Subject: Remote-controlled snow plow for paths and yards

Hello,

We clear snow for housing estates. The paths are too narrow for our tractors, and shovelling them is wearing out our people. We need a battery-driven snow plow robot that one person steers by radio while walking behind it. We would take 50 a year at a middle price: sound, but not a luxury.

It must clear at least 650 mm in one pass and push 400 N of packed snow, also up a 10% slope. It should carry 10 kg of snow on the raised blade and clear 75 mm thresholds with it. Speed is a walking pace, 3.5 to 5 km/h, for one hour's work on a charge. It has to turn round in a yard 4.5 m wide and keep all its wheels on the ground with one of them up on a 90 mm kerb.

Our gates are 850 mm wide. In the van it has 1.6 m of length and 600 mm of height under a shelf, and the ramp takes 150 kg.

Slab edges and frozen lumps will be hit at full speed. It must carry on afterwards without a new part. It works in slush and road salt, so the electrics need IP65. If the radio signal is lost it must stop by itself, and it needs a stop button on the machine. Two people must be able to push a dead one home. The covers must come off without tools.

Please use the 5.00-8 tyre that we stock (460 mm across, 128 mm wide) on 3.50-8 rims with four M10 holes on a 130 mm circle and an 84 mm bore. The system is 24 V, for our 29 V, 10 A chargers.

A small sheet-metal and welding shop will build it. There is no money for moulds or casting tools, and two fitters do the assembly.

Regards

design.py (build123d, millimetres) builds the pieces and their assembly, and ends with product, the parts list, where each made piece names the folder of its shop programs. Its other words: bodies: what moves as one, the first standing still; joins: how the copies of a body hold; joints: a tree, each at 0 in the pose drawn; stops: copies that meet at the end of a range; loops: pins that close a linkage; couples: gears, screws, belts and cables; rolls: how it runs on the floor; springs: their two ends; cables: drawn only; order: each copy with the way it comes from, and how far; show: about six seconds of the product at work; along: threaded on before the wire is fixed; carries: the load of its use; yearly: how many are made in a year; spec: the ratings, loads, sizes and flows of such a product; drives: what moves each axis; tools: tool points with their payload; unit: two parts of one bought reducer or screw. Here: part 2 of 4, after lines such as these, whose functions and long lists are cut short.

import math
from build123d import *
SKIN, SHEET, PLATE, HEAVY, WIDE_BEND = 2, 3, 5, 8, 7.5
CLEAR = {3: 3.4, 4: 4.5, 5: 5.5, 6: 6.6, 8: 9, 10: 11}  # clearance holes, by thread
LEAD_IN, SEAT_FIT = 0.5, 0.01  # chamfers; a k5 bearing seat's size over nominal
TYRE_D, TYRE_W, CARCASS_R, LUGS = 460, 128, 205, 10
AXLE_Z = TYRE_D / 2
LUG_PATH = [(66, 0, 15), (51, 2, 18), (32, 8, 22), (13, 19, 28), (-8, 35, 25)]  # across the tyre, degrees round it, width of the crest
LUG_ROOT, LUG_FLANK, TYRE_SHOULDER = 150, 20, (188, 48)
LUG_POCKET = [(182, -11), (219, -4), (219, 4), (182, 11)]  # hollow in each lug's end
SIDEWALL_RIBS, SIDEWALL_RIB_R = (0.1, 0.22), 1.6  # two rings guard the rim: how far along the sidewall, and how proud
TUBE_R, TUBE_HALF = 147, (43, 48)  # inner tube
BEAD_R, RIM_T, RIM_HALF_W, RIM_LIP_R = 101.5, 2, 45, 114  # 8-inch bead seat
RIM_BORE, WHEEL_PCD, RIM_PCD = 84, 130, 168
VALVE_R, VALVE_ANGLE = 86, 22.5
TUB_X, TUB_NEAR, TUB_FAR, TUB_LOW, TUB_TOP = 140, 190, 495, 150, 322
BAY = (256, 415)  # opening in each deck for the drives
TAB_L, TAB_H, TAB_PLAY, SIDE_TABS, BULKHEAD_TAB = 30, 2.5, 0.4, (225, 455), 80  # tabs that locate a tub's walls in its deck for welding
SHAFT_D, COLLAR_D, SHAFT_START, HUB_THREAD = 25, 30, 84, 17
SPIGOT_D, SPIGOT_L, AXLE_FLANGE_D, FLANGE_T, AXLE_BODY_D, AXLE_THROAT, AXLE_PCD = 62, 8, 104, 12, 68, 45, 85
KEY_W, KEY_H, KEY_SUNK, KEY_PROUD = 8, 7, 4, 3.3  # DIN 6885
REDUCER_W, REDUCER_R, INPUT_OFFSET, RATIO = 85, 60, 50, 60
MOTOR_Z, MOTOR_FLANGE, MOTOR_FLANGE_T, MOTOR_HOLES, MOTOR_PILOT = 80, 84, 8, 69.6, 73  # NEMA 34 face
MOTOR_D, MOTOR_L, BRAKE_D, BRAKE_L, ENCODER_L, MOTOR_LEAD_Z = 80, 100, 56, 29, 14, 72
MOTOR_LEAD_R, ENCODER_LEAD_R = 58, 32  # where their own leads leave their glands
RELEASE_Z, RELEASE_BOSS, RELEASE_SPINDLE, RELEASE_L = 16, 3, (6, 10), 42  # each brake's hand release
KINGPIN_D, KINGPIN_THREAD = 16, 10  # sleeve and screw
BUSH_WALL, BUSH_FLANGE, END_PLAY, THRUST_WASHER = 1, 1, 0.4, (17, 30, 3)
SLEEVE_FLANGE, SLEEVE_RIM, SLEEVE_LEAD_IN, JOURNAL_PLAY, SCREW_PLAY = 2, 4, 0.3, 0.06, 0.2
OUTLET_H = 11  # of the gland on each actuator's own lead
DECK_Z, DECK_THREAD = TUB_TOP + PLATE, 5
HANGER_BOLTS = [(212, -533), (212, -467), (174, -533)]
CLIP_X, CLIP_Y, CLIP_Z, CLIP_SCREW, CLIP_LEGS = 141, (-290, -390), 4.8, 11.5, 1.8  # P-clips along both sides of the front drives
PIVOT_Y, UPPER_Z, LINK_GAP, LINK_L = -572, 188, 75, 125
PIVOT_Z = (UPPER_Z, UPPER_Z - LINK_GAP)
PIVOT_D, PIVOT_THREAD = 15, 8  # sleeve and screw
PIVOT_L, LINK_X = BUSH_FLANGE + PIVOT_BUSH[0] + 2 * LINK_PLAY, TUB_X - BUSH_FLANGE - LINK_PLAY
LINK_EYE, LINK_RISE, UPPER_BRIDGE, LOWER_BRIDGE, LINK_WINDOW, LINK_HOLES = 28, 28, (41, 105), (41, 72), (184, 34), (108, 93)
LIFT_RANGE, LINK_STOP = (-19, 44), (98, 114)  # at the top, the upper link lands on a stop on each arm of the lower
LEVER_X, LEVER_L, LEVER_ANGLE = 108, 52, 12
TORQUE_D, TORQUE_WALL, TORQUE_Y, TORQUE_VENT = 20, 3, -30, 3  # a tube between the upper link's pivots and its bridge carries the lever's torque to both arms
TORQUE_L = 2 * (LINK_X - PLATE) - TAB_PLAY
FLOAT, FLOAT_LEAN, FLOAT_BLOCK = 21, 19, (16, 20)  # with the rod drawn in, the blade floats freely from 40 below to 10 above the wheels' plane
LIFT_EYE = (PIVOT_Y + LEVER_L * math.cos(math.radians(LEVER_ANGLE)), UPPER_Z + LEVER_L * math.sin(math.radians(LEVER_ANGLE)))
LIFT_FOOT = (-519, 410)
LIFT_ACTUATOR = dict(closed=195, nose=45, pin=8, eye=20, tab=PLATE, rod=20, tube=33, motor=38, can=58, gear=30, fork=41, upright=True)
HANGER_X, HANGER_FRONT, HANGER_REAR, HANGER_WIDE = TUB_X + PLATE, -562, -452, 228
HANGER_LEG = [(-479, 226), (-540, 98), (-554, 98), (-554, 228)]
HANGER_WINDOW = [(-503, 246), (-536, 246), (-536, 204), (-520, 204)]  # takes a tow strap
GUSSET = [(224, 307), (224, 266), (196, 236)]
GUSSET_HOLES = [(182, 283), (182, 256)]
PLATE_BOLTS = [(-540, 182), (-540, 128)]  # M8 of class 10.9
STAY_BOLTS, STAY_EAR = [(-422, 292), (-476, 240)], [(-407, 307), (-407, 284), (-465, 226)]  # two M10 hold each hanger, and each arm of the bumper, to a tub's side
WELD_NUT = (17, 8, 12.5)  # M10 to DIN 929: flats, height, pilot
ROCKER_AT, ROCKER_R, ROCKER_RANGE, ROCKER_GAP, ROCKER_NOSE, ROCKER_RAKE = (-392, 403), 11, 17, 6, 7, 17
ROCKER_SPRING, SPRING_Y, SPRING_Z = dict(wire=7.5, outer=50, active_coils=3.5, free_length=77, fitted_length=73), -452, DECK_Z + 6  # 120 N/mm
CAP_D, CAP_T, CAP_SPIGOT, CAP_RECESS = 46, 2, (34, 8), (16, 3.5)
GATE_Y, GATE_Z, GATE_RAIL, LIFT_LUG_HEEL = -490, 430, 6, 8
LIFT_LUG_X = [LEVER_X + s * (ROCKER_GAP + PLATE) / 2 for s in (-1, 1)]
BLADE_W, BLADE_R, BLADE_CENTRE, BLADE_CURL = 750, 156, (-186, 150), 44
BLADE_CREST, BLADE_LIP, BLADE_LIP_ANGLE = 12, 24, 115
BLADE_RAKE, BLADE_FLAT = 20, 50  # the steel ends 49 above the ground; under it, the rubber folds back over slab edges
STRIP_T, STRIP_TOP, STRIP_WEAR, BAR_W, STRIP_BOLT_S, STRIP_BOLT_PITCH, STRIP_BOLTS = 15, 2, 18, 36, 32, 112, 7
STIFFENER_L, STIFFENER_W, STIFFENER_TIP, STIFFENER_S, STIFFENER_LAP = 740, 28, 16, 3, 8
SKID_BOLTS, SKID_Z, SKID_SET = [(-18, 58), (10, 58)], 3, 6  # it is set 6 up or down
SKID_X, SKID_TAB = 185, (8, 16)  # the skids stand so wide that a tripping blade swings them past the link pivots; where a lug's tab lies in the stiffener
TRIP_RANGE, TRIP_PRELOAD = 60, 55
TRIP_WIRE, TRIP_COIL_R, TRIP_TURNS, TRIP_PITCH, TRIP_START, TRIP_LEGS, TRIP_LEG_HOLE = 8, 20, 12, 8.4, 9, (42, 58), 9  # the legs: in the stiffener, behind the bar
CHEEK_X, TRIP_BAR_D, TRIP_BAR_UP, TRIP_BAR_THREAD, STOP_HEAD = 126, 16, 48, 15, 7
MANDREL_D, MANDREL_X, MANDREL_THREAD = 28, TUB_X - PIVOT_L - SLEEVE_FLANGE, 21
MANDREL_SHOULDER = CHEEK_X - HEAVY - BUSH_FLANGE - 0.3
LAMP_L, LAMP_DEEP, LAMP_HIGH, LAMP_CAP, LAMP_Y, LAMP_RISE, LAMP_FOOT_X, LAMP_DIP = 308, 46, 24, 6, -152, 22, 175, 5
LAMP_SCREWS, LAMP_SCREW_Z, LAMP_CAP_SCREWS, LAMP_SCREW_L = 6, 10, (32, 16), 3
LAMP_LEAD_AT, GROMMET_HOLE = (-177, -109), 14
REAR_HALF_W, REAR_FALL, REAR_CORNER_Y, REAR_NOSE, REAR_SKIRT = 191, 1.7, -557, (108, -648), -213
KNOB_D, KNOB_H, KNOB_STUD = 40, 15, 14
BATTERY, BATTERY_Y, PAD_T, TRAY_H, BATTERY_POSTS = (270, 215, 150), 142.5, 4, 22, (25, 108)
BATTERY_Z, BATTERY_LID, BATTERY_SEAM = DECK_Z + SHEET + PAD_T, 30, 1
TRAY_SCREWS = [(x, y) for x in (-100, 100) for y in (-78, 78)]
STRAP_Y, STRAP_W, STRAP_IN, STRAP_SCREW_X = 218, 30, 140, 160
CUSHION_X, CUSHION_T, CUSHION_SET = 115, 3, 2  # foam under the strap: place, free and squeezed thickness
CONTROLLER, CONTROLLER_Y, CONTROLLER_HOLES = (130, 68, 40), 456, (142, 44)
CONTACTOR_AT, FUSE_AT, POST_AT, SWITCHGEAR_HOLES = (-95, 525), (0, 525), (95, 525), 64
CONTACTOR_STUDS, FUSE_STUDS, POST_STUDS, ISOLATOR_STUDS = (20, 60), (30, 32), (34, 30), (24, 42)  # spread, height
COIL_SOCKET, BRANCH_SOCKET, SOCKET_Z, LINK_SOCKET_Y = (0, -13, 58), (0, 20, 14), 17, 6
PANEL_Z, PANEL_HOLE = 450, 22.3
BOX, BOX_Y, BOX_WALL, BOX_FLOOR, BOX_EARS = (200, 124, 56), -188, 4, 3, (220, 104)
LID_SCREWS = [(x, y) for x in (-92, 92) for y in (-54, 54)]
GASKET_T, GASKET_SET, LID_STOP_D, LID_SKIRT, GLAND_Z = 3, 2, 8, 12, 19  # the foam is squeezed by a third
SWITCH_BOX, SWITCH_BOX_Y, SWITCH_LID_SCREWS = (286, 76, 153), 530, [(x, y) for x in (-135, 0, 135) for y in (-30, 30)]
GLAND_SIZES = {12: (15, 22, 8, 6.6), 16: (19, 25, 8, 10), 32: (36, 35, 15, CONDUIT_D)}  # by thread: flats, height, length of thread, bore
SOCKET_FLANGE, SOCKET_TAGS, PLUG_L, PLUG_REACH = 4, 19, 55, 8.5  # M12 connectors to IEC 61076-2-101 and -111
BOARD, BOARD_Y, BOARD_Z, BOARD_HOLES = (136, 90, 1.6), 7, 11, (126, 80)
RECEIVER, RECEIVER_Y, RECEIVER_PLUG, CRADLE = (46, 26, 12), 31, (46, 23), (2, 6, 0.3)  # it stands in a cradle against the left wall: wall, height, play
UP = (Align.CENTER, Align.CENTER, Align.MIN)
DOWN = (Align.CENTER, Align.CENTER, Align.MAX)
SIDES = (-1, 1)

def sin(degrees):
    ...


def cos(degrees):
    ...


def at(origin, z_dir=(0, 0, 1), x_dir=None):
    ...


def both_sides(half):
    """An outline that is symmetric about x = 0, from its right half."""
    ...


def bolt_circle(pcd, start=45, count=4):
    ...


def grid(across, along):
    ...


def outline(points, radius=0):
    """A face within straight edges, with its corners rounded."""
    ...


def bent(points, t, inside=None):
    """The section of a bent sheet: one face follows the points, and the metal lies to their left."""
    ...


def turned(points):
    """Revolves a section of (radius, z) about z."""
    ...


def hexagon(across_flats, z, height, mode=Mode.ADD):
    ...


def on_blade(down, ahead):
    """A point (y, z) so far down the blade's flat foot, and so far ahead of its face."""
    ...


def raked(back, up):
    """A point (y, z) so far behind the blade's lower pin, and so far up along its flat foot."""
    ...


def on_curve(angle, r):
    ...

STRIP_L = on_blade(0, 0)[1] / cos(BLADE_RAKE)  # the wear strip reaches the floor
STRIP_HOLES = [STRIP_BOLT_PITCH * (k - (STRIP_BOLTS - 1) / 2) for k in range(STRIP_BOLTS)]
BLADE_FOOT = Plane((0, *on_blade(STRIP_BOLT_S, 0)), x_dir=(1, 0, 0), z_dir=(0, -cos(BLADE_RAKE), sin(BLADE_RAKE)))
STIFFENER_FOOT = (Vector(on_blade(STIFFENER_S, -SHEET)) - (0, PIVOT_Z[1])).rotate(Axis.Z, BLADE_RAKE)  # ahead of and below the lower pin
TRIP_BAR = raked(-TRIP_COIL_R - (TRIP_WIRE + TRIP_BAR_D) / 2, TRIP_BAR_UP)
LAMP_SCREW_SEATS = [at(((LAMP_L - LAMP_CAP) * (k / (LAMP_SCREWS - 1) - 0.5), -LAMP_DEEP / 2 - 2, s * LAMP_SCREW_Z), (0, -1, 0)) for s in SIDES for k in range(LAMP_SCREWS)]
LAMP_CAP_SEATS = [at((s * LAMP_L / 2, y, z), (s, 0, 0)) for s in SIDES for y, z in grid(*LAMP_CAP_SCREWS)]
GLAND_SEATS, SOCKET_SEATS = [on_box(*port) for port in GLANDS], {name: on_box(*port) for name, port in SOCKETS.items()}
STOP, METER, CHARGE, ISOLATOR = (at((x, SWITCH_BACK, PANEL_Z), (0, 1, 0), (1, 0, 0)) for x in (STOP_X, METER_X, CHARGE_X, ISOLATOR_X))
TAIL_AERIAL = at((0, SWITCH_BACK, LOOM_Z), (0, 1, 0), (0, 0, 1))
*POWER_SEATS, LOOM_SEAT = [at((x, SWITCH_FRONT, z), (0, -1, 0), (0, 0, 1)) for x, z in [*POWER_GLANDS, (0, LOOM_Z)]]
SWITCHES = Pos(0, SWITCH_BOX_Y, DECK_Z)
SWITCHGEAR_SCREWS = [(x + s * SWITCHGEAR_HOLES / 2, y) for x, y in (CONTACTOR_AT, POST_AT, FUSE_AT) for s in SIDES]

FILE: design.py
# Blade and its linkage

def make_left_hanger():
    """Its origin lies on the web's inner face, at the height of the deck's underside and over the link pivots."""
    def local(points):
        return [(y - PIVOT_Y, z - TUB_TOP) for y, z in points]
    front, rear, wide = HANGER_FRONT - PIVOT_Y, HANGER_REAR - PIVOT_Y, HANGER_WIDE - HANGER_X
    inset, tall = front + 2 * PLATE + 4, GUSSET[0][1] - TUB_TOP
    low = GUSSET[-1][1] - TUB_TOP
    with BuildPart() as hanger:
        with BuildSketch(Plane.YZ):
            add(outline([*local(STAY_EAR + HANGER_LEG), (inset, low - 6), (inset, tall)]))
            add(outline(local(HANGER_WINDOW), 4), mode=Mode.SUBTRACT)
            with Locations(*local(PLATE_BOLTS)):
                Circle(CLEAR[8] / 2, mode=Mode.SUBTRACT)
            with Locations(*local(STAY_BOLTS)):
                Circle(CLEAR[10] / 2, mode=Mode.SUBTRACT)
        extrude(amount=PLATE)
        extrude(Plane.XZ.offset(-rear) * bent([(wide, 0), (0, 0), (0, tall)], PLATE, WIDE_BEND), rear - inset)
        extrude(Plane.XY.offset(low) * bent([(0, inset), (0, front), (3 * PLATE, front)], PLATE, WIDE_BEND), tall - low, dir=(0, 0, 1))
        with BuildSketch(Plane.XZ.offset(-front)):
            add(outline([(3 * PLATE, low), (3 * PLATE, tall), *[(x - HANGER_X, z - TUB_TOP) for x, z in GUSSET]]))
            with Locations(*[(x - HANGER_X, z - TUB_TOP) for x, z in GUSSET_HOLES]):
                Circle(CLEAR[6] / 2, mode=Mode.SUBTRACT)
        extrude(amount=-PLATE)
        with Locations(*[(x - HANGER_X, y - PIVOT_Y) for x, y in HANGER_BOLTS]):
            Hole(CLEAR[10] / 2, PLATE)
    return hanger.part


def make_right_hanger():
    with BuildPart() as hanger:
        add(mirror(make_left_hanger(), Plane.YZ, mode=Mode.PRIVATE))
    return hanger.part


def make_stay_spacer():
    """Fills the gap between a hanger and the tub; its origin is the upper screw."""
    step = Vector(STAY_BOLTS[1]) - Vector(STAY_BOLTS[0])
    with BuildPart() as spacer:
        with BuildSketch():
            SlotCenterPoint(step / 2, step, 28)
            with Locations((0, 0), step):
                Circle(CLEAR[10] / 2, mode=Mode.SUBTRACT)
        extrude(amount=PLATE)
    return spacer.part


def make_pivot_plate():
    """Its origin is the upper pivot."""
    bolts = [(y - PIVOT_Y, z - UPPER_Z) for y, z in PLATE_BOLTS]
    with BuildPart() as plate:
        with BuildSketch():
            add(outline([(-17, 17), (bolts[0][0] + 14, 17), (bolts[0][0] + 14, bolts[1][1] - 8), (22, -LINK_GAP - 17), (-17, -LINK_GAP - 17)], 10))
            with Locations((0, 0), (0, -LINK_GAP)):
                Circle((PIVOT_THREAD + SCREW_PLAY) / 2, mode=Mode.SUBTRACT)
            with Locations(*bolts):
                Circle(CLEAR[8] / 2, mode=Mode.SUBTRACT)
            with Locations((0, -LINK_GAP / 2)):
                SlotOverall(42, 12, rotation=90, mode=Mode.SUBTRACT)
        extrude(amount=PLATE)
    return plate.part


def link(bridge, window=None, stop=None):
    """Two arms folded down from a bridge; the origin is the middle of the rear pivots."""
    with BuildPart() as frame:
        path = [(LINK_X, 0), (LINK_X, LINK_RISE), (-LINK_X, LINK_RISE), (-LINK_X, 0)]
        extrude(Plane.XZ.offset(bridge[0]) * bent(path, PLATE, WIDE_BEND), bridge[1] - bridge[0])
        with BuildSketch(Plane.YZ.offset(LINK_X - PLATE), Plane.YZ.offset(-LINK_X)):
            with Locations((-LINK_L / 2, 0)):
                SlotCenterToCenter(LINK_L, LINK_EYE)
            if stop:
                height = LINK_GAP * cos(LIFT_RANGE[1]) - LINK_EYE / 2
                add(outline([(10 - stop[0], 0), (-stop[0], height), (-stop[1], height), (-stop[1] - 6, 0)], 2))
            with Locations((0, 0), (-LINK_L, 0)):
                Circle(PIVOT_D / 2 + BUSH_WALL, mode=Mode.SUBTRACT)
        extrude(amount=PLATE)
        if window:
            with BuildSketch(Plane.XY.offset(LINK_RISE)):
                with Locations((0, 3 - sum(bridge) / 2)):
                    RectangleRounded(*window, 9)
                with Locations(*[(s * LINK_HOLES[0], -LINK_HOLES[1]) for s in SIDES]):
                    Circle(3)
            extrude(amount=-PLATE, mode=Mode.SUBTRACT)
    return frame.part


def make_upper_link():
    return link(UPPER_BRIDGE, LINK_WINDOW)


def make_lower_link():
    return link(LOWER_BRIDGE, stop=LINK_STOP)


def make_lift_lever():
    """Its origin is the upper pivot. The actuator's block bears on the foot of the slot, so the blade can ride up over bumps."""
    pin, under = Vector(LIFT_EYE[0] - PIVOT_Y, LIFT_EYE[1] - UPPER_Z), LINK_RISE - PLATE
    wide, tall = (size / 2 + 6 for size in FLOAT_BLOCK)
    out, up = Vector(cos(FLOAT_LEAN), sin(FLOAT_LEAN)), Vector(-sin(FLOAT_LEAN), cos(FLOAT_LEAN))
    head = [pin + out * u + up * v for u, v in ((-wide, tall + FLOAT), (wide, tall + FLOAT), (wide, -tall - 2))]
    with BuildPart() as lever:
        with BuildSketch():
            add(outline([(5 - UPPER_BRIDGE[1], under), (-12, under), (24, under + 2), *head, (10, -21), (TORQUE_Y - 4, -18), (5 - UPPER_BRIDGE[1], under - 14)], 4))
            Circle(10, mode=Mode.SUBTRACT)  # the pivot screw and its key pass here
            with Locations((TORQUE_Y, 0)):
                Circle((TORQUE_D + TAB_PLAY) / 2, mode=Mode.SUBTRACT)
            with Locations(pin + up * FLOAT / 2):
                RectangleRounded(FLOAT_BLOCK[0] + 0.5, FLOAT_BLOCK[1] + FLOAT, 2.5, rotation=FLOAT_LEAN, mode=Mode.SUBTRACT)
        extrude(amount=PLATE / 2, both=True)
    return lever.part


def make_torque_tube():
    """Welded through the lever and between the upper link's arms. Its origin is its middle; the vent underneath also drains it."""
    with BuildPart() as tube:
        with BuildSketch(Plane.YZ):
            Circle(TORQUE_D / 2)
            Circle(TORQUE_D / 2 - TORQUE_WALL, mode=Mode.SUBTRACT)
        extrude(amount=TORQUE_L / 2, both=True)
        with Locations(at((0, 0, -TORQUE_D / 2), (0, 0, -1))):
            Hole(TORQUE_VENT / 2, TORQUE_D / 2)
    return tube.part


def make_float_block():
    """Slides in the lever's slot, between the cheeks of the actuator's fork."""
    with BuildPart() as block:
        with BuildSketch():
            RectangleRounded(*FLOAT_BLOCK, 3)
            Circle(LIFT_ACTUATOR["pin"] / 2 + 0.1, mode=Mode.SUBTRACT)
        extrude(amount=PLATE / 2, both=True)
    return block.part


def from_rocker(points):
    return [Vector(point) - ROCKER_AT for point in points]


def make_lift_lug():
    """One of a pair. The spring stands on its foot, round the tongue, and its heel lies in a notch of the deck. Its origin is the rocker's pin."""
    (y, z), back, heel = ROCKER_AT, SPRING_Y + ROCKER_SPRING["outer"] / 2 + 3, -BAY[1] - LIFT_LUG_HEEL
    tongue = [(SPRING_Y + u, SPRING_Z + v) for u, v in both_sides([(14.5, 0), (13, 8)])]
    with BuildPart() as lug:
        with BuildSketch():
            add(outline(from_rocker([(GATE_Y, SPRING_Z), (GATE_Y, DECK_Z), (heel, DECK_Z), (heel, TUB_TOP), (heel + 18, TUB_TOP), (y + ROCKER_R, z), (y - ROCKER_R, z),
                                     (back, SPRING_Z + 14), (back, SPRING_Z), *tongue])))
            Circle(ROCKER_R)
            Circle(LIFT_ACTUATOR["pin"] / 2 + 0.1, mode=Mode.SUBTRACT)
        extrude(amount=PLATE / 2, both=True)
    return lug.part


def make_lift_rocker():
    """Its nose stands in the spring's cap. Its origin is its pin."""
    (y, z), eye, r, n = ROCKER_AT, Vector(LIFT_FOOT), LIFT_ACTUATOR["eye"] / 2, ROCKER_NOSE
    nose, slope = SPRING_Z + ROCKER_SPRING["fitted_length"] + CAP_T - CAP_RECESS[1] + n, Vector(cos(ROCKER_RAKE), sin(ROCKER_RAKE))
    chin, throat = eye + Vector(slope.Y, -slope.X) * r, nose + 4.5
    under = [chin, chin + slope * 34, (SPRING_Y - 24, throat), (SPRING_Y - n - 2, throat), (SPRING_Y - n, nose), (SPRING_Y + n, nose), (SPRING_Y + 24, nose), (y, z - ROCKER_R)]
    over = [(y, z + ROCKER_R), (SPRING_Y + 4, GATE_Z + 10), (GATE_Y + 18, GATE_Z + 8), (GATE_Y + PLATE + 1, GATE_Z), (GATE_Y - 2, GATE_Z), eye + (0, r)]
    with BuildPart() as rocker:
        with BuildSketch():
            add(outline(from_rocker(under + over)))
            for place, radius in zip(from_rocker([eye, (SPRING_Y, nose), ROCKER_AT]), (r, n, ROCKER_R)):
                with Locations(place):
                    Circle(radius)
            with Locations(*from_rocker([eye, ROCKER_AT])):
                Circle(LIFT_ACTUATOR["pin"] / 2 + 0.1, mode=Mode.SUBTRACT)
        extrude(amount=PLATE / 2, both=True)
    return rocker.part


def make_rocker_gate():
    """Its slot guides the rocker and stops it both ways, and its foot reaches over the tub's side. Its origin lies on the deck, under the slot."""
    top, half, reach = GATE_Z - DECK_Z, ROCKER_GAP / 2 + 8, TUB_X - LEVER_X
    eye, slope = from_rocker([LIFT_FOOT])[0].rotate(Axis.Z, ROCKER_RANGE) + ROCKER_AT, ROCKER_RANGE + ROCKER_RAKE
    floor = eye.Y + ((GATE_Y - eye.X) * sin(slope) - LIFT_ACTUATOR["eye"] / 2) / cos(slope) - DECK_Z
    with BuildPart() as gate:
        with BuildSketch():
            add(outline([(-half - 8, 0), (reach, 0), (reach, 12), (half, top + GATE_RAIL), (-half, top + GATE_RAIL), (-half - 8, 12)], 2))
            add(outline(both_sides([(ROCKER_GAP / 2, floor), (ROCKER_GAP / 2, top)])), mode=Mode.SUBTRACT)
            with Locations(*[(x - LEVER_X, 0) for x in LIFT_LUG_X]):
                Rectangle(PLATE + TAB_PLAY, 2 * (SPRING_Z - DECK_Z) + TAB_PLAY, mode=Mode.SUBTRACT)
        extrude(amount=-PLATE)
    return gate.part


def make_rocker_spring():
    outer = ROCKER_SPRING["outer"]
    return make_ring(outer - 2 * ROCKER_SPRING["wire"], outer, ROCKER_SPRING["fitted_length"])


def make_spring_cap():
    """Its origin is the face that lies on the spring."""
    (spigot, long), (recess, deep), c = CAP_SPIGOT, CAP_RECESS, LEAD_IN
    with BuildPart() as cap:
        turned([(0, -long), (spigot / 2 - 1, -long), (spigot / 2, 1 - long), (spigot / 2, 0), (CAP_D / 2, 0), (CAP_D / 2, CAP_T - c), (CAP_D / 2 - c, CAP_T), (0, CAP_T)])
        with Locations((0, 0, CAP_T)):
            Hole(recess / 2, deep)
    return cap.part


def make_blade_skin():
    """Its origin is on the floor, under the middle of the link pins."""
    crest_way, lip_way = Vector(-sin(BLADE_CURL), cos(BLADE_CURL)), Vector(-sin(BLADE_CURL - BLADE_LIP_ANGLE), cos(BLADE_CURL - BLADE_LIP_ANGLE))
    start = on_curve(BLADE_CURL, BLADE_R + SHEET)
    crest = start + crest_way * BLADE_CREST
    with BuildPart() as skin:
        with BuildSketch(Plane.YZ):
            with BuildLine():
                Polyline(on_blade(0, -SHEET), on_blade(BLADE_FLAT, -SHEET), on_blade(BLADE_FLAT, 0), on_blade(0, 0))
                for r in (BLADE_R, BLADE_R + SHEET):
                    ThreePointArc(*[on_curve(a, r) for a in (-BLADE_RAKE, 0, BLADE_CURL)])
                Line(on_curve(BLADE_CURL, BLADE_R), start)
            make_face()
            add(bent([start, crest, crest + lip_way * (BLADE_LIP - 2 * SHEET)], SHEET))
        extrude(amount=BLADE_W / 2, both=True)
        with Locations(*[BLADE_FOOT * Pos(x, 0) for x in STRIP_HOLES]):
            Hole(CLEAR[8] / 2, SHEET)
    return skin.part


def make_blade_rib():
    """It turns on the lower pin, and its upright edge rests against the stop sleeve."""
    stop = -PIVOT_D / 2 - SLEEVE_RIM
    top, toe = on_curve(32, BLADE_R + SHEET), on_blade(BLADE_FLAT - 2, -SHEET)
    lap = [on_blade(STIFFENER_S + down * (PLATE + TAB_PLAY) / 2, -SHEET - deep) for down, deep in ((-1, 0), (-1, STIFFENER_W - STIFFENER_LAP), (1, STIFFENER_W - STIFFENER_LAP), (1, 0))]
    with BuildPart() as rib:
        with BuildSketch():
            with BuildLine():
                ThreePointArc(top, on_curve(0, BLADE_R + SHEET), on_blade(0, -SHEET))
                Polyline(on_blade(0, -SHEET), *lap, toe, (-20, toe[1] + 4), (17, PIVOT_Z[1] - 21), (17, PIVOT_Z[1] + 12), (stop, UPPER_Z - 14), (stop, UPPER_Z + 16), top + Vector(6, 3), top)
            make_face()
            with Locations((0, PIVOT_Z[1])):
                Circle((PIVOT_THREAD + SCREW_PLAY) / 2, mode=Mode.SUBTRACT)
        extrude(amount=PLATE)
    return rib.part


def make_skid_lug():
    """Stands in the corner between the skin and the stiffener. Its origin is the blade's."""
    under, heel = STIFFENER_S + PLATE / 2, Vector(SKID_BOLTS[1]) + (12, -12)
    tab = [(under, SKID_TAB[1]), (under - TAB_H, SKID_TAB[1]), (under - TAB_H, SKID_TAB[0]), (under, SKID_TAB[0])]
    seat = [on_blade(down, -SHEET - deep) for down, deep in [(under, STIFFENER_W - 3), *tab, (under, 0), (BLADE_FLAT - 2, 0)]]
    with BuildPart() as lug:
        with BuildSketch():
            add(outline([*seat, (SKID_BOLTS[0][0], heel.Y), heel, heel + (0, 24)]))
            with Locations(*SKID_BOLTS):
                Circle(CLEAR[8] / 2, mode=Mode.SUBTRACT)
        extrude(amount=PLATE)
    return lug.part


def make_blade_stiffener():
    """Stands on the back of the blade; its notches set the ribs apart for welding, and its holes take the springs' legs. Its origin is the middle of its foot."""
    leg = (TRIP_START, (TRIP_LEG_HOLE - TRIP_WIRE) / 2 - TRIP_COIL_R - STIFFENER_FOOT.X)
    with BuildPart() as stiffener:
        with BuildSketch():
            add(outline(both_sides([(STIFFENER_L / 2, 0), (STIFFENER_L / 2, STIFFENER_TIP), (HANGER_X + 20, STIFFENER_W)])))
            with Locations(*[(s * (TUB_X + PLATE / 2), STIFFENER_W) for s in SIDES]):
                Rectangle(PLATE + TAB_PLAY, 2 * STIFFENER_LAP, mode=Mode.SUBTRACT)
            with Locations(*both_sides([leg])):
                Circle(TRIP_LEG_HOLE / 2, mode=Mode.SUBTRACT)
            with Locations(*both_sides([(SKID_X - PLATE / 2, sum(SKID_TAB) / 2)])):
                Rectangle(PLATE + TAB_PLAY, SKID_TAB[1] - SKID_TAB[0] + TAB_PLAY, mode=Mode.SUBTRACT)
        extrude(amount=PLATE / 2, both=True)
    return stiffener.part


def make_trip_cheek():
    """Joins the two links' front pins. The blade's stiffener lands on its heel at the end of the trip. Its origin is the lower pin."""
    land, top = STIFFENER_FOOT.X + STIFFENER_W, LINK_GAP + 13
    heel = [raked(land + back, up).rotate(Axis.Z, TRIP_RANGE) for back, up in ((0, 0), (0, STIFFENER_FOOT.Y - 5), (10, STIFFENER_FOOT.Y - 5))]
    with BuildPart() as cheek:
        with BuildSketch():
            add(outline([(-13, -16), TRIP_BAR + (-11, 2), (-8, top), (13, top), (16, -16)], 11))
            add(outline([*heel, (12, 30)]))
            Circle(KINGPIN_D / 2 + BUSH_WALL, mode=Mode.SUBTRACT)
            with Locations(TRIP_BAR, (0, LINK_GAP)):
                Circle((PIVOT_THREAD + SCREW_PLAY) / 2, mode=Mode.SUBTRACT)
        extrude(amount=HEAVY / 2, both=True)
    return cheek.part


def tapped_bar(half, depth):
    """A turned bar with an M8 hole in each end, from the half of its section; its origin is its middle."""
    end = half[-1][1]
    with BuildPart() as bar:
        turned([*half, (0, end), (0, -end), *[(r, -z) for r, z in reversed(half)]])
        with Locations(*[at((0, 0, s * end), (0, 0, s)) for s in SIDES]):
            Hole(PIVOT_THREAD / 2, depth)
    return bar.part


def make_trip_mandrel():
    """The springs lie on it and the cheeks turn on it; the blade's lower screws clamp it between their sleeves."""
    r, journal, c = MANDREL_D / 2, (KINGPIN_D - JOURNAL_PLAY) / 2, LEAD_IN
    return tapped_bar([(r, MANDREL_SHOULDER - 1), (r - 1, MANDREL_SHOULDER), (journal, MANDREL_SHOULDER), (journal, MANDREL_X - c), (journal - c, MANDREL_X)], MANDREL_THREAD)


def make_trip_bar():
    r, end = TRIP_BAR_D / 2, CHEEK_X - HEAVY
    return tapped_bar([(r, end - LEAD_IN), (r - LEAD_IN, end)], TRIP_BAR_THREAD)


def trip_wire(side):
    """The ends of a spring's legs and of its coil, from the blade to the bar: behind the lower pin, above it, and to the left."""
    inner, outer = (Vector(-TRIP_COIL_R, 0, side * (TRIP_START + turns * TRIP_PITCH)) for turns in (0, TRIP_TURNS))
    return inner - (0, TRIP_LEGS[0]), inner, outer, outer + (0, TRIP_LEGS[1])


def trip_spring(side):
    """Drawn wound up, as it sits. Its legs are tied so for fitting, and again before the blade is taken off."""
    tip, inner, outer, end = trip_wire(side)
    with BuildPart() as spring:
        with BuildLine() as wire:
            Line(tip, inner)
            for k in range(TRIP_TURNS):
                turn = Edge.make_helix(TRIP_PITCH, TRIP_PITCH, TRIP_COIL_R, (0, 0, inner.Z + side * k * TRIP_PITCH), (0, 0, side), lefthand=side > 0)
                add(turn.rotate(Axis.Z, 180 if side > 0 else 0))
            Line(outer, end)
        with BuildSketch(Plane(tip, z_dir=inner - tip)):
            Circle(TRIP_WIRE / 2)
        sweep(path=wire.line, transition=Transition.TRANSFORMED)
    return spring.part


def make_right_trip_spring():
    return trip_spring(-1)


def make_left_trip_spring():
    return trip_spring(1)


def edge_strip(low, high, t, slot=0):
    """Its origin is the middle bolt."""
    with BuildPart() as strip:
        with BuildSketch():
            with Locations((0, (low + high) / 2)):
                Rectangle(BLADE_W, high - low)
            with Locations(*[(x, slot / 2) for x in STRIP_HOLES]):
                if slot:
                    SlotCenterToCenter(slot, CLEAR[10], rotation=90, mode=Mode.SUBTRACT)
                else:
                    Circle(CLEAR[8] / 2, mode=Mode.SUBTRACT)
        extrude(amount=t)
    return strip.part


def make_wear_strip():
    """It is let down in its slots as it wears."""
    return edge_strip(STRIP_BOLT_S - STRIP_L, STRIP_BOLT_S - STRIP_TOP, STRIP_T, STRIP_WEAR)


def make_clamp_bar():
    return edge_strip(-BAR_W / 2, BAR_W / 2, SHEET)


def make_skid():
    """A runner whose nose, at 35 degrees, lifts the blade over what passes under its steel. Its origin is the blade's."""
    (front, z), (rear, _) = SKID_BOLTS
    top, toe = z + SKID_SET + 10, Vector(-42, 50)
    sole = toe.X + (toe.Y - SKID_Z) * cos(35) / sin(35)
    with BuildPart() as skid:
        with BuildSketch():
            add(outline([toe, (front - 11, top), (rear + 11, top), (sole + 38, SKID_Z + 17), (sole + 20, SKID_Z), (sole, SKID_Z)], 5))
            with Locations(*SKID_BOLTS):
                SlotCenterToCenter(2 * SKID_SET, CLEAR[8], rotation=90, mode=Mode.SUBTRACT)
        extrude(amount=HEAVY)
    return skid.part


# Battery, control box and switch box

def make_battery_tray():
    x, y = BATTERY[0] / 2 + SHEET + 1, BATTERY[1] / 2 + SHEET + 1
    with BuildPart() as tray:
        extrude(Plane.XZ * bent([(-x, TRAY_H), (-x, 0), (x, 0), (x, TRAY_H)], SHEET), y - 3 * SHEET, both=True)
        extrude(Plane.YZ * bent([(-y, TRAY_H), (-y, 0), (y, 0), (y, TRAY_H)], SHEET), x - 3 * SHEET, both=True)
        with Locations(*TRAY_SCREWS):
            Hole(CLEAR[DECK_THREAD] / 2, SHEET)
    return tray.part


def make_battery_pad():
    with BuildPart() as pad:
        with BuildSketch():
            RectangleRounded(BATTERY[0] - 12, BATTERY[1] - 12, 8)
            RectangleRounded(BATTERY[0] - 110, BATTERY[1] - 100, 8, mode=Mode.SUBTRACT)
            with Locations(*TRAY_SCREWS):
                Circle(7, mode=Mode.SUBTRACT)
        extrude(amount=PAD_T)
    return pad.part


def make_battery_strap():
    x, top = STRAP_IN + SHEET, BATTERY_Z + BATTERY[2] + CUSHION_SET - DECK_Z
    with BuildPart() as strap:
        half = [(-STRAP_SCREW_X - 11, 0), (SHEET - x, 0), (SHEET - x, top)]
        extrude(Plane.XZ * bent(both_sides(half), SHEET), STRAP_W / 2, both=True)
        with GridLocations(2 * STRAP_SCREW_X, 0, 2, 1):
            Hole(CLEAR[DECK_THREAD] / 2, SHEET)
    return strap.part


def box_rim(size, screws=()):
    with BuildSketch() as rim:
        RectangleRounded(size[0], size[1], 8)
        RectangleRounded(size[0] - 2 * BOX_WALL, size[1] - 2 * BOX_WALL, 3, mode=Mode.SUBTRACT)
        for place in screws:
            with Locations(place):
                Circle(7)
    return rim.sketch


BOARD_SCREWS = [(x, y + BOARD_Y) for x, y in grid(*BOARD_HOLES)]

def make_control_box():
    with BuildPart() as box:
        with BuildSketch():
            RectangleRounded(BOX[0], BOX[1], 8)
        extrude(amount=BOX_FLOOR)
        with BuildSketch():
            for x, y in grid(*BOX_EARS):
                with Locations((x - math.copysign(6, x), y)):
                    SlotCenterToCenter(12, 16)
        extrude(amount=PLATE)
        extrude(box_rim(BOX, LID_SCREWS), BOX[2])
        with Locations(*LID_SCREWS):
            Cylinder(LID_STOP_D / 2, BOX[2] + GASKET_SET, align=UP)  # the lid is screwed down on these
        with BuildSketch(Plane.XY.offset(BOX_FLOOR)):
            with Locations((BOX[0] / 2 - BOX_WALL, RECEIVER_Y)):
                for gap, mode in ((CRADLE[0] + CRADLE[2], Mode.ADD), (CRADLE[2], Mode.SUBTRACT)):
                    Rectangle(RECEIVER[2] + gap, RECEIVER[1] + 2 * gap, align=(Align.MAX, Align.CENTER), mode=mode)
        extrude(amount=CRADLE[1])
        with Locations(*BOARD_SCREWS):
            Cylinder(4.5, BOARD_Z, align=UP)
        with Locations(*[(x, y, BOARD_Z) for x, y in BOARD_SCREWS]):
            Hole(4 / 2, 7.5)  # M3 insert
        with Locations(*[(x, y, BOX[2] + GASKET_SET) for x, y in LID_SCREWS]):
            Hole(5 / 2, 12)  # M4 insert
        with Locations(*grid(*BOX_EARS)):
            Hole(CLEAR[5] / 2, PLATE)
        with Locations(*GLAND_SEATS):
            Hole(12.3 / 2, BOX_WALL)
        with Locations(*SOCKET_SEATS.values()):
            Hole(16.3 / 2, BOX_WALL)
    return box.part


def make_switch_box():
    """Keeps slush from the switchgear and from the contacts of the controls in its back. The switchgear's screws, set with sealant, hold it on the deck."""
    here, high = SWITCHES.inverse(), SWITCH_BOX[2]
    with BuildPart() as box:
        with BuildSketch():
            RectangleRounded(*SWITCH_BOX[:2], 8)
            with Locations(*[(x, y - SWITCH_BOX_Y) for x, y in SWITCHGEAR_SCREWS]):
                Circle(CLEAR[DECK_THREAD] / 2, mode=Mode.SUBTRACT)
        extrude(amount=BOX_FLOOR)
        extrude(box_rim(SWITCH_BOX), high)
        extrude(Plane.XY.offset(high) * box_rim(SWITCH_BOX, SWITCH_LID_SCREWS), -16)
        with Locations(*[(x, y, high + GASKET_SET) for x, y in SWITCH_LID_SCREWS]):
            Cylinder(LID_STOP_D / 2, GASKET_SET, align=DOWN)
            Hole(5 / 2, 12)  # M4 insert
        for d, seats in ((PANEL_HOLE, [STOP, METER, CHARGE, ISOLATOR]), (12.3, [TAIL_AERIAL]), (16.3, POWER_SEATS), (32.3, [LOOM_SEAT])):
            with Locations(*[here * seat for seat in seats]):
                Hole(d / 2, BOX_WALL)
    return box.part


def gasket(size, screws):
    with BuildPart() as frame:
        extrude(box_rim(size, screws), GASKET_T)
        with Locations(*screws):
            Hole(LID_STOP_D / 2, GASKET_T)
    return frame.part


def make_box_gasket():
    return gasket(BOX, LID_SCREWS)


def make_switch_gasket():
    return gasket(SWITCH_BOX, SWITCH_LID_SCREWS)


def make_switch_lid():
    with BuildPart() as lid:
        with BuildSketch():
            RectangleRounded(*SWITCH_BOX[:2], 8)
            with Locations(*SWITCH_LID_SCREWS):
                Circle(CLEAR[4] / 2, mode=Mode.SUBTRACT)
        extrude(amount=SHEET)
    return lid.part


def make_box_lid():
    """Its folded edges keep it flat on the gasket between the screws."""
    y = BOX[1] / 2 + SHEET + 0.5
    with BuildPart() as lid:
        extrude(Plane.YZ * bent([(-y, -LID_SKIRT), (-y, 0), (y, 0), (y, -LID_SKIRT)], SHEET), BOX[0] / 2 + 1, both=True)
        with Locations(*LID_SCREWS):
            Hole(CLEAR[4] / 2, SHEET)
    return lid.part


def make_control_board():
    with BuildPart() as board:
        with BuildSketch():
            Rectangle(BOARD[0], BOARD[1])
            with Locations(*grid(*BOARD_HOLES)):
                Circle(3.2 / 2, mode=Mode.SUBTRACT)
        extrude(amount=BOARD[2])
    return board.part


# Bought: wheels

def make_tyre():
    """Tiller tyre; its lugs meet in arrows that point forward at the top."""
    w, tip = TYRE_W / 2, AXLE_Z - 6
    bead = [(RIM_LIP_R + 2, RIM_HALF_W + 2), (RIM_LIP_R - 2, RIM_HALF_W), (BEAD_R + 3, RIM_HALF_W), (BEAD_R, RIM_HALF_W - 4)]
    with BuildPart() as blank:
        with BuildSketch(Plane.XZ):
            with BuildLine():
                Polyline((tip, -w), (178, -w), (158, 6 - w), (158, w - 6), (178, w), (tip, w))
                ThreePointArc((tip, w), (AXLE_Z, 0), (tip, -w))
            make_face()
        revolve(axis=Axis.Z)
    with BuildPart() as lug:
        for z, angle, crest in LUG_PATH:
            with BuildSketch(Plane.XY.offset(z).rotated((0, 0, -angle))):
                Polygon((LUG_ROOT, -crest / 2 - LUG_FLANK), (AXLE_Z + 2, -crest / 2), (AXLE_Z + 2, crest / 2), (LUG_ROOT, crest / 2 + LUG_FLANK), align=None)
        loft()
        add(blank.part, mode=Mode.INTERSECT)
        extrude(Plane.XY.offset(w) * outline(LUG_POCKET), -2.5, mode=Mode.SUBTRACT)
    with BuildPart() as tyre:
        with BuildSketch(Plane.XZ):
            with BuildLine():
                sidewall = ThreePointArc(bead[0], (148, w - 2), TYRE_SHOULDER)
                Polyline(*bead, (BEAD_R, 0))
                mirror(about=Plane.XZ)
                ThreePointArc(TYRE_SHOULDER, (CARCASS_R, 0), (TYRE_SHOULDER[0], -TYRE_SHOULDER[1]))
            make_face()
            with Locations(*[((sidewall @ along).X, s * (sidewall @ along).Y) for along in SIDEWALL_RIBS for s in SIDES]):
                Circle(SIDEWALL_RIB_R)
        revolve(axis=Axis.Z)
        with PolarLocations(0, LUGS):
            add([lug.part, Rot(0, 0, 180 / LUGS) * mirror(lug.part, Plane.XY, mode=Mode.PRIVATE)])
        with BuildSketch(Plane.XZ):
            with Locations((TUBE_R, 0)):
                Ellipse(*TUBE_HALF)
            with Locations((BEAD_R + 8, 0)):
                Rectangle(20, 56)
        revolve(axis=Axis.Z, mode=Mode.SUBTRACT)
    return tyre.part


def make_inner_tube():
    with BuildPart() as tube:
        with BuildSketch(Plane.XZ):
            with Locations((TUBE_R, 0)):
                Ellipse(*[half - 0.2 for half in TUBE_HALF])
                Ellipse(*[half - 2.5 for half in TUBE_HALF], mode=Mode.SUBTRACT)
        revolve(axis=Axis.Z)
        with Locations(at((VALVE_R - 4, 0, 0), (1, 0, 0))):
            Cylinder(4, TUBE_R - TUBE_HALF[0] - VALVE_R + 5.5, align=UP)
        with Locations((VALVE_R, 0, 0)):
            Cylinder(3.5, 26, align=UP)  # bent valve
    return tube.part


def make_rim_half():
    with BuildPart() as rim:
        path = [(RIM_BORE / 2, 0), (BEAD_R, 0), (BEAD_R, RIM_HALF_W), (RIM_LIP_R - 2, RIM_HALF_W), (RIM_LIP_R + 2, RIM_HALF_W + 6)]
        revolve(Plane.XZ * bent(path, RIM_T), Axis.Z)
        for pcd, start, thread in ((WHEEL_PCD, 0, 10), (RIM_PCD, 45, 8)):
            with Locations(*bolt_circle(pcd, start)):
                Hole(CLEAR[thread] / 2, RIM_T)
        with Locations(*[Rot(0, 0, s * VALVE_ANGLE) * Pos(VALVE_R + 6, 0) for s in SIDES]):
            Box(24, 11, 12, mode=Mode.SUBTRACT)
    return rim.part


# Bought: drives

def make_reducer_case():
    """Its origin is the middle of the hollow shaft, which runs along x; the input stands upright."""
    with BuildPart() as case:
        with BuildSketch(Plane.YZ):
            RectangleRounded(2 * REDUCER_R, 2 * REDUCER_R, 22)
        extrude(amount=REDUCER_W / 2 - 5, both=True)
        Cylinder(AXLE_FLANGE_D / 2, REDUCER_W, rotation=(0, 90, 0))
        with Locations((0, INPUT_OFFSET, 12 - REDUCER_R)):
            Cylinder(32, MOTOR_Z + REDUCER_R - 12, align=UP)
        with BuildSketch(Plane.XY.offset(MOTOR_Z)):
            with Locations((0, INPUT_OFFSET)):
                RectangleRounded(MOTOR_FLANGE, MOTOR_FLANGE, 6)
        extrude(amount=-12)
        Cylinder(42, 30, rotation=(0, 90, 0), mode=Mode.SUBTRACT)  # room of the crown wheel
        Cylinder(20.05, REDUCER_W, rotation=(0, 90, 0), mode=Mode.SUBTRACT)
        with Locations((0, INPUT_OFFSET, MOTOR_Z)):
            Hole(MOTOR_PILOT / 2 + 0.03, 2.5)
            Hole(10.05, MOTOR_Z + 40)
            with Locations((0, 0, -32)):
                Cylinder(21.05, 12.2, mode=Mode.SUBTRACT)  # thrust bearing
            with Locations(*grid(MOTOR_HOLES, MOTOR_HOLES)):
                Hole(6 / 2, 12)
        with Locations(*[at((s * REDUCER_W / 2, 0, 0), (s, 0, 0), (0, 0, 1)) for s in SIDES]):
            Hole(SPIGOT_D / 2, 4)
            with Locations(*bolt_circle(AXLE_PCD)):
                Hole(8 / 2, 16)
    return case.part


def make_reducer_output():
    with BuildPart() as output:
        Cylinder(20, REDUCER_W - 8)
        Cylinder(INPUT_OFFSET - 11, 29.6)  # crown wheel
        Hole(SHAFT_D / 2 + 0.02, REDUCER_W)
        Box(SHAFT_D / 2 + KEY_PROUD, KEY_W, REDUCER_W, align=(Align.MIN, Align.CENTER, Align.CENTER), mode=Mode.SUBTRACT)
    return output.part


def motor_spindle(d, length):
    """The motor's shaft end, with its flat."""
    with BuildPart() as end:
        Cylinder(d / 2, length, align=DOWN)
        split(bisect_by=Plane.YZ.offset(d / 2 - 1.5), keep=Keep.BOTTOM)
    return end.part


def make_reducer_input():
    """Its helical stage and its hypoid pinion are drawn as one shaft"""
    with BuildPart() as shaft:
        with Locations((0, 0, -3)):
            Cylinder(10, MOTOR_Z + 36.8, align=DOWN)
        with Locations((0, 0, -32)):
            Cylinder(21, 12)
        add(motor_spindle(11.04, 30), mode=Mode.SUBTRACT)
    return shaft.part


def make_motor_case():
    with BuildPart() as case:
        with BuildSketch():
            RectangleRounded(MOTOR_FLANGE, MOTOR_FLANGE, 6)
            with Locations(*grid(MOTOR_HOLES, MOTOR_HOLES)):
                Circle(CLEAR[6] / 2, mode=Mode.SUBTRACT)
        extrude(amount=MOTOR_FLANGE_T)
        Cylinder(MOTOR_D / 2, MOTOR_L, align=UP)
        chamfer(case.edges().group_by(Axis.Z)[-1], 3)
        Cylinder(MOTOR_PILOT / 2, 2, align=DOWN)
        with Locations(at((0, 2 - MOTOR_D / 2, MOTOR_LEAD_Z), (0, -1, 0), (1, 0, 0))):
            Box(26, 26, 10, align=UP)
            Cylinder(9, MOTOR_LEAD_R + 2 - MOTOR_D / 2, align=UP)  # gland of its lead
        with Locations((0, 0, MOTOR_L / 2)):
            Cylinder(29, MOTOR_L - 28, mode=Mode.SUBTRACT)
            Hole(5.55, MOTOR_L)
    return case.part


def make_motor_rotor():
    with BuildPart() as rotor:
        turned([(0, 0), (5.5, 0), (5.5, 14.2), (9, 14.2), (9, 20), (28, 20), (28, 70), (14, 70), (14, MOTOR_L - 14.2), (5.5, MOTOR_L - 14.2), (5.5, MOTOR_L),
                (4, MOTOR_L), (4, MOTOR_L + BRAKE_L + 5), (0, MOTOR_L + BRAKE_L + 5)])
        add(motor_spindle(11, 28))
    return rotor.part


RELEASE = at((BRAKE_D / 2 + RELEASE_BOSS, 0, RELEASE_Z), (1, 0, 0), (0, 0, 1))


def make_brake_body():
    with BuildPart() as body:
        turned([(22, 0), (BRAKE_D / 2, 0), (BRAKE_D / 2, BRAKE_L), (7.5, BRAKE_L), (7.5, 5.3), (22, 5.3)])
        with Locations(RELEASE):
            Cylinder(7, 2 * RELEASE_BOSS, align=DOWN)
            Hole(RELEASE_SPINDLE[0] / 2 + 0.03, RELEASE_SPINDLE[1])
    return body.part


def make_brake_lever():
    """Turned down, it latches and holds the brake open, so that a dead robot can be pushed; its switch then stops the controller from driving."""
    with BuildPart() as lever:
        with BuildSketch():
            with Locations((RELEASE_L / 2, 0)):
                SlotCenterToCenter(RELEASE_L, 12)
        extrude(amount=5)
        Cylinder(RELEASE_SPINDLE[0] / 2, RELEASE_SPINDLE[1], align=DOWN)
    return lever.part


def make_brake_disc():
    with BuildPart() as disc:
        turned([(4, 0.1), (20, 0.1), (20, 5.1), (7, 5.1), (7, 10), (4, 10)])
    return disc.part


def make_encoder():
    with BuildPart() as cap:
        Cylinder(21, ENCODER_L, align=UP)
        fillet(cap.edges().group_by(Axis.Z)[-1], 2)
        with Locations(at((0, 0, ENCODER_L / 2), (0, -1, 0))):
            Cylinder(5.5, ENCODER_LEAD_R, align=UP)  # gland of the lead for brake and encoder
        Cylinder(6, 7, align=UP, mode=Mode.SUBTRACT)
    return cap.part


def outlet(eye, motor, gear, upright, **_):
    """Where an actuator's own lead leaves the top of its gear case."""
    low = eye / 2 + 4
    return at((-motor, 0, low), (0, 0, -1)) if upright else at((motor / 2 + 3, 0, low + gear / 2), (1, 0, 0))


def make_actuator_case(closed, nose, pin, eye, tab, rod, tube, motor, can, gear, fork, upright):
    """Its origin is the rear pin, which lies along x; the rod points to +z."""
    low, top = eye / 2 + 4, closed - nose
    with BuildPart() as case:
        with BuildSketch(Plane.XY.offset(low)):
            with Locations((-motor / 2, 0)):
                SlotCenterToCenter(motor, motor + 6)
        extrude(amount=gear)
        fillet(case.edges().group_by(Axis.Z)[0] + case.edges().group_by(Axis.Z)[-1], 2.5)
        Box(eye, eye, low + 2, align=UP)
        Cylinder(eye / 2, eye, rotation=(0, 90, 0))
        Box(tab + 0.4, eye, 2 * low - 2, mode=Mode.SUBTRACT)
        Cylinder(pin / 2 + 0.1, eye, rotation=(0, 90, 0), mode=Mode.SUBTRACT)
        with Locations((0, 0, low + gear)):
            Cylinder(tube / 2, top - low - gear, align=UP)
            with Locations((-motor, 0, 0)):
                Cylinder(motor / 2 - 2, can, align=UP)
        with BuildSketch(Plane(outlet(eye, motor, gear, upright))):
            RegularPolygon(15 / 2, 6, major_radius=False)
        extrude(amount=4, both=True)
        with Locations(outlet(eye, motor, gear, upright)):
            Cone(7, 5.5, OUTLET_H, align=UP)  # gland
        with Locations((0, 0, top)):
            Cylinder(tube / 2 + 1.5, 14, align=DOWN)  # end cap with the wiper
            Hole(rod / 2 + 0.1, top - low - 5)  # the end switch stops the rod 3 short of this floor
    return case.part


def make_actuator_rod(closed, pin, eye, tab, rod, fork, **_):
    """Its origin is the front pin."""
    with BuildPart() as ram:
        with Locations((0, 0, rod / 2)):
            Cylinder(rod / 2, closed + rod / 2 - eye / 2 - 12, align=DOWN)
        chamfer(ram.edges().group_by(Axis.Z)[-1], 1.5)
        with Locations((0, 0, -fork)):
            Box(tab + 0.4, rod, fork + rod, align=UP, mode=Mode.SUBTRACT)
        Cylinder(pin / 2 + 0.1, rod, rotation=(0, 90, 0), mode=Mode.SUBTRACT)
    return ram.part


# Bought: light bar and trim

def make_lamp_body():
    """Its origin is the middle of the axis that it tilts about."""
    with BuildPart() as lamp:
        with BuildSketch(Plane.YZ):
            RectangleRounded(LAMP_DEEP, LAMP_HIGH, 4)
            with Locations((LAMP_DEEP / 2, 0)):
                with GridLocations(0, 5.5, 1, 3):
                    Rectangle(16, 2.5, mode=Mode.SUBTRACT)  # cooling fins
            with Locations((-LAMP_DEEP / 2, 0)):
                Rectangle(10, LAMP_HIGH - 7, mode=Mode.SUBTRACT)
            with Locations((3.5 - LAMP_DEEP / 2, 0)):
                Rectangle(3, LAMP_HIGH - 5, mode=Mode.SUBTRACT)  # grooves of the lens
            with Locations((-2, LAMP_HIGH / 2)):
                Rectangle(1.5, 1.5, mode=Mode.SUBTRACT)
        extrude(amount=LAMP_L / 2 - LAMP_CAP, both=True)
        with BuildSketch(Plane.YZ.offset(LAMP_L / 2 - LAMP_CAP), Plane.YZ.offset(-LAMP_L / 2)):
            RectangleRounded(LAMP_DEEP + 4, LAMP_HIGH + 4, 6)
        extrude(amount=LAMP_CAP)
        with Locations(*LAMP_SCREW_SEATS):
            Cylinder(1.45, 3.9, align=DOWN)  # bosses for the screws of the lens frame
        with Locations(*LAMP_SCREW_SEATS, *LAMP_CAP_SEATS):
            Hole(2 / 2, LAMP_SCREW_L + 0.6)
        with Locations(*[at((s * LAMP_L / 2, 0, 0), (s, 0, 0)) for s in SIDES]):
            Hole(6 / 2, 12)
    return lamp.part


def make_lamp_lens():
    with BuildPart() as lens:
        with Locations((0, 3.5 - LAMP_DEEP / 2, 0)):
            Box(LAMP_L - 2 * LAMP_CAP, 3, LAMP_HIGH - 5)
        with BuildSketch(Plane.YZ):
            with Locations((1.5 - LAMP_DEEP / 2, 0)):
                RectangleRounded(7, LAMP_HIGH - 7.2, 3)
        extrude(amount=LAMP_L / 2 - LAMP_CAP, both=True)
        with Locations(at((0, -2 - LAMP_DEEP / 2, 0), (0, -1, 0), (1, 0, 0))):
            with GridLocations(12, 0, 24, 1):
                Cone(4.5, 3, 0.8, align=UP)  # one row of LEDs
    return lens.part


def make_light_bar_screw():
    with BuildPart() as screw:
        turned([(0, -LAMP_SCREW_L), (2 / 2, -LAMP_SCREW_L), (2 / 2, 0), (2.2, 0), (2.2, 1.2), (1.5, 2), (0, 2)])
        hexagon(1.5, 2, -1.2, Mode.SUBTRACT)
    return screw.part


def make_knob():
    with BuildPart() as knob:
        with BuildSketch(Plane.XY.offset(5)) as grip:
            Circle(KNOB_D / 2)
            with PolarLocations(KNOB_D / 2 + 11.5, 6):
                Circle(14, mode=Mode.SUBTRACT)
            fillet(grip.vertices(), 3)
        extrude(amount=KNOB_H - 5)
        fillet(knob.edges().group_by(Axis.Z)[-1], 2)
        Cone(9, 14, 5, align=UP)
        with Locations((0, 0, KNOB_H)):
            Hole(8, 4)
        Cylinder(6 / 2, KNOB_STUD, align=DOWN)
    return knob.part


def make_edge_trim():
    with BuildPart() as trim:
        with BuildSketch(Plane.YZ):
            with Locations((-3, -SKIN / 2)):
                RectangleRounded(9, SKIN + 3, 1.2)
            with Locations((-5, -SKIN / 2)):
                Rectangle(10, SKIN, mode=Mode.SUBTRACT)
        extrude(amount=REAR_HALF_W - 5, both=True)
    return trim.part


def make_grommet(hole, bore, t):
    r, lip = hole / 2, 2
    with BuildPart() as grommet:
        turned([(bore / 2, lip), (r + lip, lip), (r + lip, 0), (r, 0), (r, -t), (r + lip, -t), (r + lip, -t - lip), (bore / 2, -t - lip)])
        fillet([edge for edge in grommet.edges().filter_by(GeomType.CIRCLE) if edge.radius > r + 1], 0.4 * lip)
    return grommet.part


def make_square_grommet():
    lip = 1.5
    with BuildPart() as grommet:
        with BuildSketch():
            RectangleRounded(GROMMET_HOLE, GROMMET_HOLE, 1)
        extrude(amount=-SKIN)
        with BuildSketch(Plane.XY, Plane.XY.offset(-SKIN - lip)):
            RectangleRounded(GROMMET_HOLE + 2 * lip, GROMMET_HOLE + 2 * lip, 1.5)
        extrude(amount=lip)
        Hole(6 / 2, SKIN + lip)
    return grommet.part


def make_cushion():
    with BuildPart() as cushion:
        Box(STRAP_W, STRAP_W, CUSHION_T, align=DOWN)
    return cushion.part


def make_p_clip():
    """The cable runs along y, and the screw lies at +x. Band and lining are drawn as one"""
    with BuildPart() as clip:
        Box(CLIP_SCREW + 6, 12, CLIP_LEGS, align=(Align.MIN, Align.CENTER, Align.MIN))
        with Locations(at((0, 0, CLIP_Z), (0, 1, 0))):
            Cylinder(CLIP_Z, 14.4)
            Hole(5 / 2, 8)
        with Locations((CLIP_SCREW, 0)):
            Hole(5.3 / 2, CLIP_LEGS)
    return clip.part


# Bought: electrics

def make_battery():
    with BuildPart() as battery:
        with BuildSketch():
            RectangleRounded(BATTERY[0], BATTERY[1], 14)
        extrude(amount=BATTERY[2])
        fillet(battery.edges().group_by(Axis.Z)[-1], 3)
        with BuildSketch(Plane.XY.offset(BATTERY[2] - BATTERY_LID)):
            Rectangle(BATTERY[0], BATTERY[1])
            RectangleRounded(BATTERY[0] - 2 * BATTERY_SEAM, BATTERY[1] - 2 * BATTERY_SEAM, 14 - BATTERY_SEAM, mode=Mode.SUBTRACT)
        extrude(amount=BATTERY_SEAM, mode=Mode.SUBTRACT)  # the lid's seam
        with Locations(*[at((s * BATTERY_POSTS[0], BATTERY[1] / 2, BATTERY_POSTS[1]), (0, 1, 0)) for s in SIDES]):
            Cylinder(10, 14, align=UP)  # keyed power sockets
    return battery.part


CONTROLLER_SOCKETS = [-52, -32, -11, 11, 32, 52]  # motor, encoder, minus, plus, encoder, motor; toward the drives


def make_motor_controller():
    with BuildPart() as controller:
        with BuildSketch():
            RectangleRounded(CONTROLLER_HOLES[0] + 12, CONTROLLER[1], 4)
            with Locations(*grid(*CONTROLLER_HOLES)):
                Circle(CLEAR[5] / 2, mode=Mode.SUBTRACT)
        extrude(amount=4)
        Box(*CONTROLLER, align=UP)
        with Locations((0, 0, CONTROLLER[2])):
            with GridLocations(9, 0, 13, 1):
                Box(5, CONTROLLER[1], 9, align=DOWN, mode=Mode.SUBTRACT)  # fins
        with Locations(*[at((x, CONTROLLER[1] / 2, SOCKET_Z), (0, 1, 0)) for x in CONTROLLER_SOCKETS], at((-CONTROLLER[0] / 2, LINK_SOCKET_Y, SOCKET_Z), (-1, 0, 0))):
            Cylinder(7.5, 10, align=UP)  # keyed sockets
    return controller.part


def switchgear_foot():
    with BuildPart() as foot:
        with BuildSketch():
            SlotCenterToCenter(SWITCHGEAR_HOLES, 16)
            with GridLocations(SWITCHGEAR_HOLES, 0, 2, 1):
                Circle(CLEAR[5] / 2, mode=Mode.SUBTRACT)
        extrude(amount=4)
    return foot.part


def make_contactor():
    with BuildPart() as contactor:
        add(switchgear_foot())
        Cylinder(20, 50, align=UP)
        with GridLocations(CONTACTOR_STUDS[0], 0, 2, 1):
            Cylinder(4, CONTACTOR_STUDS[1], align=UP)
        with Locations(COIL_SOCKET):
            Box(12, 8, 8, align=DOWN)
    return contactor.part


def make_fuse_holder():
    with BuildPart() as holder:
        add(switchgear_foot())
        Box(50, 26, 24, align=UP)
        with GridLocations(FUSE_STUDS[0], 0, 2, 1):
            Cylinder(4, FUSE_STUDS[1], align=UP)
        with Locations(BRANCH_SOCKET):
            Box(44, 14, BRANCH_SOCKET[2], align=DOWN)
    return holder.part


def make_minus_post():
    with BuildPart() as post:
        add(switchgear_foot())
        Box(50, 22, 16, align=UP)
        with GridLocations(POST_STUDS[0] / 2, 0, 3, 1):
            Cylinder(3, POST_STUDS[1], align=UP)
    return post.part


def panel_collar(height):
    """The collar and M22 x 1.5 barrel of a panel device; z points out of the panel."""
    with BuildPart() as collar:
        Cylinder(29.5 / 2, height, align=UP)
        fillet(collar.edges().group_by(Axis.Z)[-1], 1.2)
        Cylinder(22 / 2, 13, align=DOWN)
    return collar.part


def make_stop_body():
    with BuildPart() as body:
        add(panel_collar(11))
        with Locations((0, 0, -13)):
            Box(14, 14, 30, align=DOWN)  # two contacts
    return body.part


def make_stop_head():
    with BuildPart() as head:
        with Locations((0, 0, 20)):
            Cylinder(20, 19, align=UP)
            fillet(head.edges().group_by(Axis.Z)[-1], 9)
            Cylinder(9, 9, align=DOWN)
    return head.part


def make_voltmeter():
    with BuildPart() as meter:
        add(panel_collar(9))
        Cylinder(9, 34, align=DOWN)
    return meter.part


def make_charge_socket():
    with BuildPart() as socket:
        add(panel_collar(14))
        Cylinder(8, 24, align=DOWN)
        with Locations((0, 0, 14)):
            Cylinder(12, 5, align=UP)  # screw cap
    return socket.part


def make_isolator():
    """It goes in from inside the box; z points out."""
    with BuildPart() as switch:
        with Locations((0, 0, -BOX_WALL)):
            Cylinder(22, 30, align=DOWN)
            with GridLocations(ISOLATOR_STUDS[0], 0, 2, 1):
                Cylinder(4, ISOLATOR_STUDS[1], align=DOWN)
            Cylinder(22 / 2, 20, align=UP)
        with Locations((0, 0, 20 - BOX_WALL)):
            Hole(7 / 2, 14)
            Box(15.4, 4.4, 14, align=DOWN, mode=Mode.SUBTRACT)  # the key's bit goes in here, and is turned a quarter
            with Locations((0, 0, -12)):
                Cylinder(8, 4, mode=Mode.SUBTRACT)
    return switch.part


def make_isolator_key():
    with BuildPart() as key:
        with Locations((0, 0, 20 - BOX_WALL)):
            Cylinder(7 / 2, 28)
            with Locations((0, 0, -12)):
                Box(4, 15, 4)
            with Locations((0, 0, 13)):
                Box(7, 21, 20)
    return key.part


def make_aerial():
    """Its stud lies along z, and its whip stands along x."""
    with BuildPart() as aerial:
        turned([(0, -8), (6, -8), (6, 0), (8.5, 0), (8.5, 3), (5.5, 3), (5.5, 26), (0, 26)])
        with Locations(at((0, 0, 20), (1, 0, 0))):
            Cone(5, 3.5, 82, align=UP)
    return aerial.part


def make_thin_nut(d, flats, height):
    with BuildPart() as nut:
        hexagon(flats, 0, height)
        Hole(d / 2, height)
    return nut.part


def make_receiver():
    with BuildPart() as receiver:
        Box(*RECEIVER, align=DOWN)
        fillet(receiver.edges().filter_by(Axis.Z), 3)
    return receiver.part


def make_socket():
    with BuildPart() as socket:
        Cylinder(10, SOCKET_FLANGE, align=UP)
        Cylinder(16 / 2, 15, align=DOWN)
        Cylinder(4.2, SOCKET_TAGS, align=DOWN)  # solder ends
        with Locations((0, 0, SOCKET_FLANGE)):
            Hole(12 / 2, 9)
    return socket.part


def make_plug():
    with BuildPart() as plug:
        turned([(0, 0), (6, 0), (6, PLUG_REACH), (10, PLUG_REACH), (10, 22), (9.5, 22), (9.5, 46), (6, PLUG_L), (0, PLUG_L)])
    return plug.part


def make_gland(d):
    flats, high, reach, bore = GLAND_SIZES[d]
    dome = 0.555 * flats
    with BuildPart() as gland:
        turned([(0, -reach), (d / 2, -reach), (d / 2, 5.5), (dome, 5.5), (dome, high - 5), (0.4 * flats, high), (0, high)])
        hexagon(flats, 0, 3.5)
        Hole(bore / 2, high)
    return gland.part


# Bought: standard parts

CAP_HEADS = {3: (5.5, 2.5), 4: (7, 3), 5: (8.5, 4), 6: (10, 5), 8: (13, 6), 10: (16, 8)}  # head, key
BUTTON_HEADS = {5: 9.5, 8: 14}
NUTS = {6: (10, 5.2, 7), 8: (13, 6.8, 9.2), 10: (16, 8.4, 11.4)}  # flats, hexagon, whole
WASHER_STACK = {6: (12, 3.2), 8: (16, 3.6), 10: (20, 4.5)}  # captive plain and spring washer: outside, height


def make_cap_screw(d, length, washers=False):
    """ISO 4762; with captive washers, the origin is the face of the plain one."""
    (head, key), (wide, z) = CAP_HEADS[d], WASHER_STACK[d] if washers else (0, 0)
    seat = [(wide / 2, 0), (wide / 2, d / 5), (head / 2 + 0.8, d / 5), (head / 2 + 0.8, z), (head / 2, z)] if washers else [(head / 2, 0)]
    with BuildPart() as screw:
        turned([(0, z - length), (d / 2 - 0.5, z - length), (d / 2, z - length + 0.5), (d / 2, 0), *seat, (head / 2, z + 0.9 * d), (0.45 * head, z + d), (0, z + d)])
        hexagon(key, z + d, -0.55 * d, Mode.SUBTRACT)
    return screw.part


def make_button_screw(d, length):
    with BuildPart() as screw:
        turned([(0, -length), (d / 2, -length), (d / 2, 0), (BUTTON_HEADS[d] / 2, 0), (BUTTON_HEADS[d] / 2, 0.1 * d), (0.7 * d, 0.35 * d), (0.4 * d, 0.55 * d), (0, 0.55 * d)])
        hexagon(CAP_HEADS[d][1] - 1, 0.55 * d, -0.35 * d, Mode.SUBTRACT)
    return screw.part


def make_hex_bolt(d, length):
    with BuildPart() as bolt:
        hexagon(NUTS[d][0], 0, 0.66 * d)
        Cylinder(d / 2, length, align=DOWN)
    return bolt.part


def make_weld_nut():
    flats, high, pilot = WELD_NUT
    with BuildPart() as nut:
        hexagon(flats, 0, high)
        Cylinder(pilot / 2 - 0.05, 1.2, align=DOWN)
        Hole(10 / 2, high)
    return nut.part


def make_lock_nut(d):
    flats, low, high = NUTS[d]
    with BuildPart() as nut:
        hexagon(flats, 0, low)
        with Locations((0, 0, low)):
            Cone(0.47 * flats, 0.4 * flats, high - low, align=UP)
        Hole(d / 2, high)
    return nut.part


def make_flange_nut(d, flange):
    with BuildPart() as nut:
        add(make_lock_nut(d))
        turned([(d / 2, 0), (flange / 2, 0), (flange / 2, 1.2), (d / 2, 3)])
    return nut.part
